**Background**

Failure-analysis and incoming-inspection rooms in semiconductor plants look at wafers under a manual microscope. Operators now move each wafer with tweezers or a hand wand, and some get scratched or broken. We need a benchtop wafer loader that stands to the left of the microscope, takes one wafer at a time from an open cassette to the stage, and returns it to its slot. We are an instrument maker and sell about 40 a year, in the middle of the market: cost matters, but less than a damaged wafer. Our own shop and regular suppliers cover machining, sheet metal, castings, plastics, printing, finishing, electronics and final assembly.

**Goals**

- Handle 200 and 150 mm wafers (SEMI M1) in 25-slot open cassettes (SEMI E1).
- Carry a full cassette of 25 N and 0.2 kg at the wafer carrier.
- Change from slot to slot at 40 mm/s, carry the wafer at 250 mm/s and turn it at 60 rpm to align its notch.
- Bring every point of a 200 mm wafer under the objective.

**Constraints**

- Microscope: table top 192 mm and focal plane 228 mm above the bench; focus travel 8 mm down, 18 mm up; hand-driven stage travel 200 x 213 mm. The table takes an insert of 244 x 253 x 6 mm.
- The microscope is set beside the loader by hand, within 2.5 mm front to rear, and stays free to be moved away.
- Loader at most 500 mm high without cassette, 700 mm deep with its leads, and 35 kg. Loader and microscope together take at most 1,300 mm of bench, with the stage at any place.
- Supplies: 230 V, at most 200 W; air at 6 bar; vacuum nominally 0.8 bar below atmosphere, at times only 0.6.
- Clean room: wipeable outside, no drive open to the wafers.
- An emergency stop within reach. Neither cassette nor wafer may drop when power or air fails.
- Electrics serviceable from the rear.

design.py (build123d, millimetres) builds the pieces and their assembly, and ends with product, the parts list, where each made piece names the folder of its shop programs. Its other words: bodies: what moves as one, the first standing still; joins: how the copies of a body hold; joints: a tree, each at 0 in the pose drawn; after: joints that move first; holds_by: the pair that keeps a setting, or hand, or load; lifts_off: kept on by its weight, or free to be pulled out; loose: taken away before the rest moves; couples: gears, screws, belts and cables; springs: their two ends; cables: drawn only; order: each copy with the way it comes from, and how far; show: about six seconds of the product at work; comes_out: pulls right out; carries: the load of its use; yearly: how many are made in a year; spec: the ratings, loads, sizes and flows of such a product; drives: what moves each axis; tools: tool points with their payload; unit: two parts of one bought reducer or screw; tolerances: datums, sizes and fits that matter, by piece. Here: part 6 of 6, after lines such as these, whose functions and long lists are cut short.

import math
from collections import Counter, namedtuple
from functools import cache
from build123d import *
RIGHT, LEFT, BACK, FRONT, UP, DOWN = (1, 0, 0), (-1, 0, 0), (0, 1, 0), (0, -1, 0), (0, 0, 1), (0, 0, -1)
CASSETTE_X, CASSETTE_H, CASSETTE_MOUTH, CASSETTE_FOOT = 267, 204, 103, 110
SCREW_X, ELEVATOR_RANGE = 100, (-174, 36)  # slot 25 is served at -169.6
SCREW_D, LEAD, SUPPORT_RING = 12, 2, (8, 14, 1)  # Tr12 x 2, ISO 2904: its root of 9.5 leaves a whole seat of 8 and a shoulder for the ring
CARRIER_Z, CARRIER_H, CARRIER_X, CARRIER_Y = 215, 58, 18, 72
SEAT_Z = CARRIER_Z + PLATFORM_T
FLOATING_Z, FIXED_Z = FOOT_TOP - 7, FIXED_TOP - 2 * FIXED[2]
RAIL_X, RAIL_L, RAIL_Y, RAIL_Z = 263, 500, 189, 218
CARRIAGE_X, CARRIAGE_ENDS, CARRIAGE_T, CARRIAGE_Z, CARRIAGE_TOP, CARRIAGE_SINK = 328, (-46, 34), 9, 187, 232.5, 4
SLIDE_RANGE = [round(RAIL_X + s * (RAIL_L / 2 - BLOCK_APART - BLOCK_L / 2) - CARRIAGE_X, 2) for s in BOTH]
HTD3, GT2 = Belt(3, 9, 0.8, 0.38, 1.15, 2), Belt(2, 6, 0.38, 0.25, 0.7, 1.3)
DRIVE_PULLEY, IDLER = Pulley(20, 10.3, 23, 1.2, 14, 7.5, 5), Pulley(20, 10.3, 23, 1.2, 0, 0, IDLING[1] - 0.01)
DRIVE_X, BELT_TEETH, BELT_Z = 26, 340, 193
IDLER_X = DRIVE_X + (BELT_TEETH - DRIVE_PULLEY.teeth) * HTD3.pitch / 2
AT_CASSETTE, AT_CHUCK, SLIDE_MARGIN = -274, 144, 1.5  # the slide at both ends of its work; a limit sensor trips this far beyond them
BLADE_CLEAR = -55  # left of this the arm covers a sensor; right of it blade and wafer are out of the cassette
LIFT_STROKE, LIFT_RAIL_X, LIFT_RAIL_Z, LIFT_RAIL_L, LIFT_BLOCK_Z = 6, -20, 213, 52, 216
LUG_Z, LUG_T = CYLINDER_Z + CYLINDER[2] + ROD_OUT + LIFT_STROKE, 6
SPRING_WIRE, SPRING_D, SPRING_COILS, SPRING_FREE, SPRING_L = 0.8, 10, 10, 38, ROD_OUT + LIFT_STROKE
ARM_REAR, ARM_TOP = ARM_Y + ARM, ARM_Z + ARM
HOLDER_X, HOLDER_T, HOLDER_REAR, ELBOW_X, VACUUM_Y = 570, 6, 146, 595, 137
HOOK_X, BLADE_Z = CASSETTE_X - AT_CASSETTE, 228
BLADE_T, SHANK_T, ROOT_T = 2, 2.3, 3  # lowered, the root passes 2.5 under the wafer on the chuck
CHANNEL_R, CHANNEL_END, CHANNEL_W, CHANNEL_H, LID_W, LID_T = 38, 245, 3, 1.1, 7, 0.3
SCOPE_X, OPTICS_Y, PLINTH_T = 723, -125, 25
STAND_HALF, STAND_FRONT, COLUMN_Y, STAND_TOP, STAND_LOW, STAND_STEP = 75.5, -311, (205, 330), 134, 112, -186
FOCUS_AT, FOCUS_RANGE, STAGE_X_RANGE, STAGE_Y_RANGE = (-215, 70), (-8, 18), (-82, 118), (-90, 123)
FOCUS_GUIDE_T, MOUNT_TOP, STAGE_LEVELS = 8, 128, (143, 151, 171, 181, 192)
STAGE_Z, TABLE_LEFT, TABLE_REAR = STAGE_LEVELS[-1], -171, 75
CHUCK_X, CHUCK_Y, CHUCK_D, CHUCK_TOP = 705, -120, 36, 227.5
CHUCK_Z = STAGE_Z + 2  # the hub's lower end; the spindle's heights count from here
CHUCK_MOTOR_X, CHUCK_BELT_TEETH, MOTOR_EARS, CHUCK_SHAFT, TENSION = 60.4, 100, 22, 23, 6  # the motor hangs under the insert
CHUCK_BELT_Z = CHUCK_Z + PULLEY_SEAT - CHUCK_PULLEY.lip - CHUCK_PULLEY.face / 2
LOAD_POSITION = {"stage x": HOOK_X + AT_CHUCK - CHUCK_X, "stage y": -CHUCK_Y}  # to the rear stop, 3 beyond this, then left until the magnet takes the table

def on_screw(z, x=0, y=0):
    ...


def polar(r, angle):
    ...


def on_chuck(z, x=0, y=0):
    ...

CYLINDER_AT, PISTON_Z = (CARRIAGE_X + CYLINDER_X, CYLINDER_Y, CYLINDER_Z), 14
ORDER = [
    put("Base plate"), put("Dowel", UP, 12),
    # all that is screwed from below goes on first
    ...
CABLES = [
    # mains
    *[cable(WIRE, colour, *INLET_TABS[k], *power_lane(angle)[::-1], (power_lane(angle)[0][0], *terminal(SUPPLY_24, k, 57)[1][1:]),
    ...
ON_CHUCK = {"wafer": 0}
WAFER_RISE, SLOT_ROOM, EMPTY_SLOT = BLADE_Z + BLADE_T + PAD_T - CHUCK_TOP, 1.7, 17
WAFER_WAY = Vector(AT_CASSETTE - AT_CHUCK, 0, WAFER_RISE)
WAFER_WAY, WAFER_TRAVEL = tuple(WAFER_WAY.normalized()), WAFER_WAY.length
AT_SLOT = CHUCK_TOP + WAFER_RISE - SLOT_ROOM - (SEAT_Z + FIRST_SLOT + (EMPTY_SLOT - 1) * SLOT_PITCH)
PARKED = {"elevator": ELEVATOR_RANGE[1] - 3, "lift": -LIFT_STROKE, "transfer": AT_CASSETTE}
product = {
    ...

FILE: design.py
    "joints": [
        {"name": "elevator", "type": "slide", "on": "frame", "moves": "elevator", "at": on_screw(CARRIER_Z), "axis": UP, "range": ELEVATOR_RANGE,
         "after": ON_CHUCK},
        {"name": "cassette", "type": "slide", "on": "elevator", "moves": "cassette", "at": (CASSETTE_X, 0, SEAT_Z), "axis": UP, "range": (0, 20),
         "lifts_off": True, "comes_out": True, "after": ON_CHUCK},
        {"name": "lead screw", "type": "hinge", "on": "frame", "moves": "lead screw", "at": on_screw(FIXED_Z), "axis": UP},
        # the blade enters the well only between two wafers or under the platform, and the controller keeps it out while the elevator travels
        {"name": "transfer", "type": "slide", "on": "frame", "moves": "carriage", "at": (CARRIAGE_X, RAIL_Y, RAIL_Z), "axis": RIGHT, "range": SLIDE_RANGE,
         "after": {**ON_CHUCK, "elevator": PARKED["elevator"], "lift": -LIFT_STROKE}},
        {"name": "drive pulley", "type": "hinge", "on": "frame", "moves": "drive pulley", "at": (DRIVE_X, RAIL_Y, BELT_Z), "axis": UP},
        {"name": "idler", "type": "hinge", "on": "frame", "moves": "idler", "at": (IDLER_X, RAIL_Y, BELT_Z), "axis": UP},
        {"name": "lift", "type": "slide", "on": "carriage", "moves": "arm", "at": CYLINDER_AT, "axis": UP, "range": (-LIFT_STROKE, 0), "after": ON_CHUCK},
        {"name": "focus", "type": "slide", "on": "frame", "moves": "focus mount", "at": (SCOPE_X, COLUMN_Y[0], STAGE_LEVELS[0]), "axis": UP,
         "range": FOCUS_RANGE, "after": {**ON_CHUCK, **PARKED}, "holds_by": ["Focus mount-1", "Focus guide-1"]},
        {"name": "stage y", "type": "slide", "on": "focus mount", "moves": "saddle", "at": (SCOPE_X, OPTICS_Y, STAGE_LEVELS[1]), "axis": BACK,
         "range": STAGE_Y_RANGE, "after": {**ON_CHUCK, **PARKED}},
        {"name": "stage x", "type": "slide", "on": "saddle", "moves": "table", "at": (SCOPE_X, OPTICS_Y, STAGE_LEVELS[2]), "axis": RIGHT,
         "range": STAGE_X_RANGE, "after": {**ON_CHUCK, **PARKED}},
        {"name": "chuck", "type": "hinge", "on": "table", "moves": "chuck", "at": on_chuck(CHUCK_Z), "axis": UP, "after": ON_CHUCK},
        {"name": "chuck pinion", "type": "hinge", "on": "table", "moves": "chuck pinion", "at": on_chuck(CHUCK_BELT_Z, CHUCK_MOTOR_X), "axis": UP},
        {"name": "wafer", "type": "slide", "on": "chuck", "moves": "wafer", "at": on_chuck(CHUCK_TOP), "axis": WAFER_WAY, "range": (0, WAFER_TRAVEL),
         "loose": True,
         "after": {"lift": -LIFT_STROKE, **LOAD_POSITION, "elevator": AT_SLOT}},
    ],
    "couples": [
        {"follows": "lead screw", "drive": "elevator", "ratio": -360 / LEAD, "between": ["Lead screw-1", "Lead nut-1"], "unit": True},
        # the motor drives screw and pulley, and these the slides; the jaw is clamped to the belt's straight run
        {"follows": "drive pulley", "drive": "transfer", "ratio": 360 / (DRIVE_PULLEY.teeth * HTD3.pitch), "between": ["Drive pulley-1", "Belt jaw-1"],
         "belt": "Slide belt-1"},
        {"follows": "idler", "drive": "drive pulley", "between": ["Idler pulley-1", "Drive pulley-1"], "belt": "Slide belt-1"},
        {"follows": "chuck pinion", "drive": "chuck", "between": ["Chuck motor pulley-1", "Chuck pulley-1"], "belt": "Chuck belt-1"},
    ],
    "springs": [{"copy": "Lift spring-1", "from": ["carriage", (*CYLINDER_AT[:2], LUG_Z - SPRING_L)], "to": ["arm", (*CYLINDER_AT[:2], LUG_Z)]}],
    "tolerances": {"together": [["Carrier", "Platform arm"], ["Base plate", "Elevator foot plate"]]},
    "drives": [
        {"joint": "elevator", "by": ["Elevator motor-1", "Elevator motor shaft-1"], "rated": 130, "peak": 225, "speed": 40},
        {"joint": "transfer", "by": ["Slide motor-1", "Slide motor shaft-1"], "rated": 21, "peak": 40, "speed": 250},
        {"joint": "lift", "by": ["Lift cylinder-1", "Lift piston-1"], "rated": 60, "peak": 68, "speed": 10},
        {"joint": "chuck", "by": ["Chuck motor-1", "Chuck motor shaft-1"], "rated": 0.13, "peak": 0.26, "speed": 360},
    ],
    # the wafer's middle lies in the hook's opening; the tool point is on the pad beside it
    "tools": [{"on": "Blade-1", "at": (HOOK_X, CHANNEL_R, BLADE_Z + BLADE_T), "payload_kg": 0.2}],
    "carries": [{"on": ["Platform-1"], "newtons": 25}],
    "cables": CABLES,
    "order": ORDER,
    "show": [
        {"move": {"chuck": 180, "elevator": PARKED["elevator"], "lift": -LIFT_STROKE}, "seconds": 0.9},
        {"move": {"chuck": 360, "transfer": AT_CASSETTE, "stage x": 50, "stage y": -40}, "seconds": 1.1},
        {"move": {"focus": 3}, "seconds": 0.3},
        {"move": {"stage x": 0, "stage y": LOAD_POSITION["stage y"], "focus": 0}, "seconds": 0.9},
        {"move": {"stage x": LOAD_POSITION["stage x"]}, "seconds": 0.3},
        {"move": {"transfer": BLADE_CLEAR}, "seconds": 0.9},
        {"move": {"transfer": AT_CHUCK, "elevator": AT_SLOT}, "seconds": 3.8},
        {"move": {"lift": -WAFER_RISE}, "seconds": 0.3},
        {"move": {"transfer": AT_CASSETTE, "lift": 0, "wafer": WAFER_TRAVEL}, "seconds": 1.7},
        {"move": {"lift": -1.6, "elevator": AT_SLOT + SLOT_ROOM}, "seconds": 0.2},
        {"move": {"transfer": BLADE_CLEAR}, "seconds": 0.9},
    ],
    "spec": {
        "grams": 77000, "volts": 230, "watts": 200,  # the mass is an estimate: loader 30 kg, microscope 46 kg, cassette 1 kg
        "flows": [  # the vacuum of blade and chuck
            {"of": "air", "bar": -0.8, "in": (HOOK_X + polar(CHANNEL_R, CHANNEL_END)[0], polar(CHANNEL_R, CHANNEL_END)[1], BLADE_Z + BLADE_T - 0.4),
             "out": (ELBOW_X, VACUUM_Y, ARM_TOP + 1), "bore": 0.5},
            {"of": "air", "bar": -0.8, "in": on_chuck(CHUCK_TOP - 2), "out": on_chuck(STAGE_Z + 1), "bore": 2},
        ],
    },
}
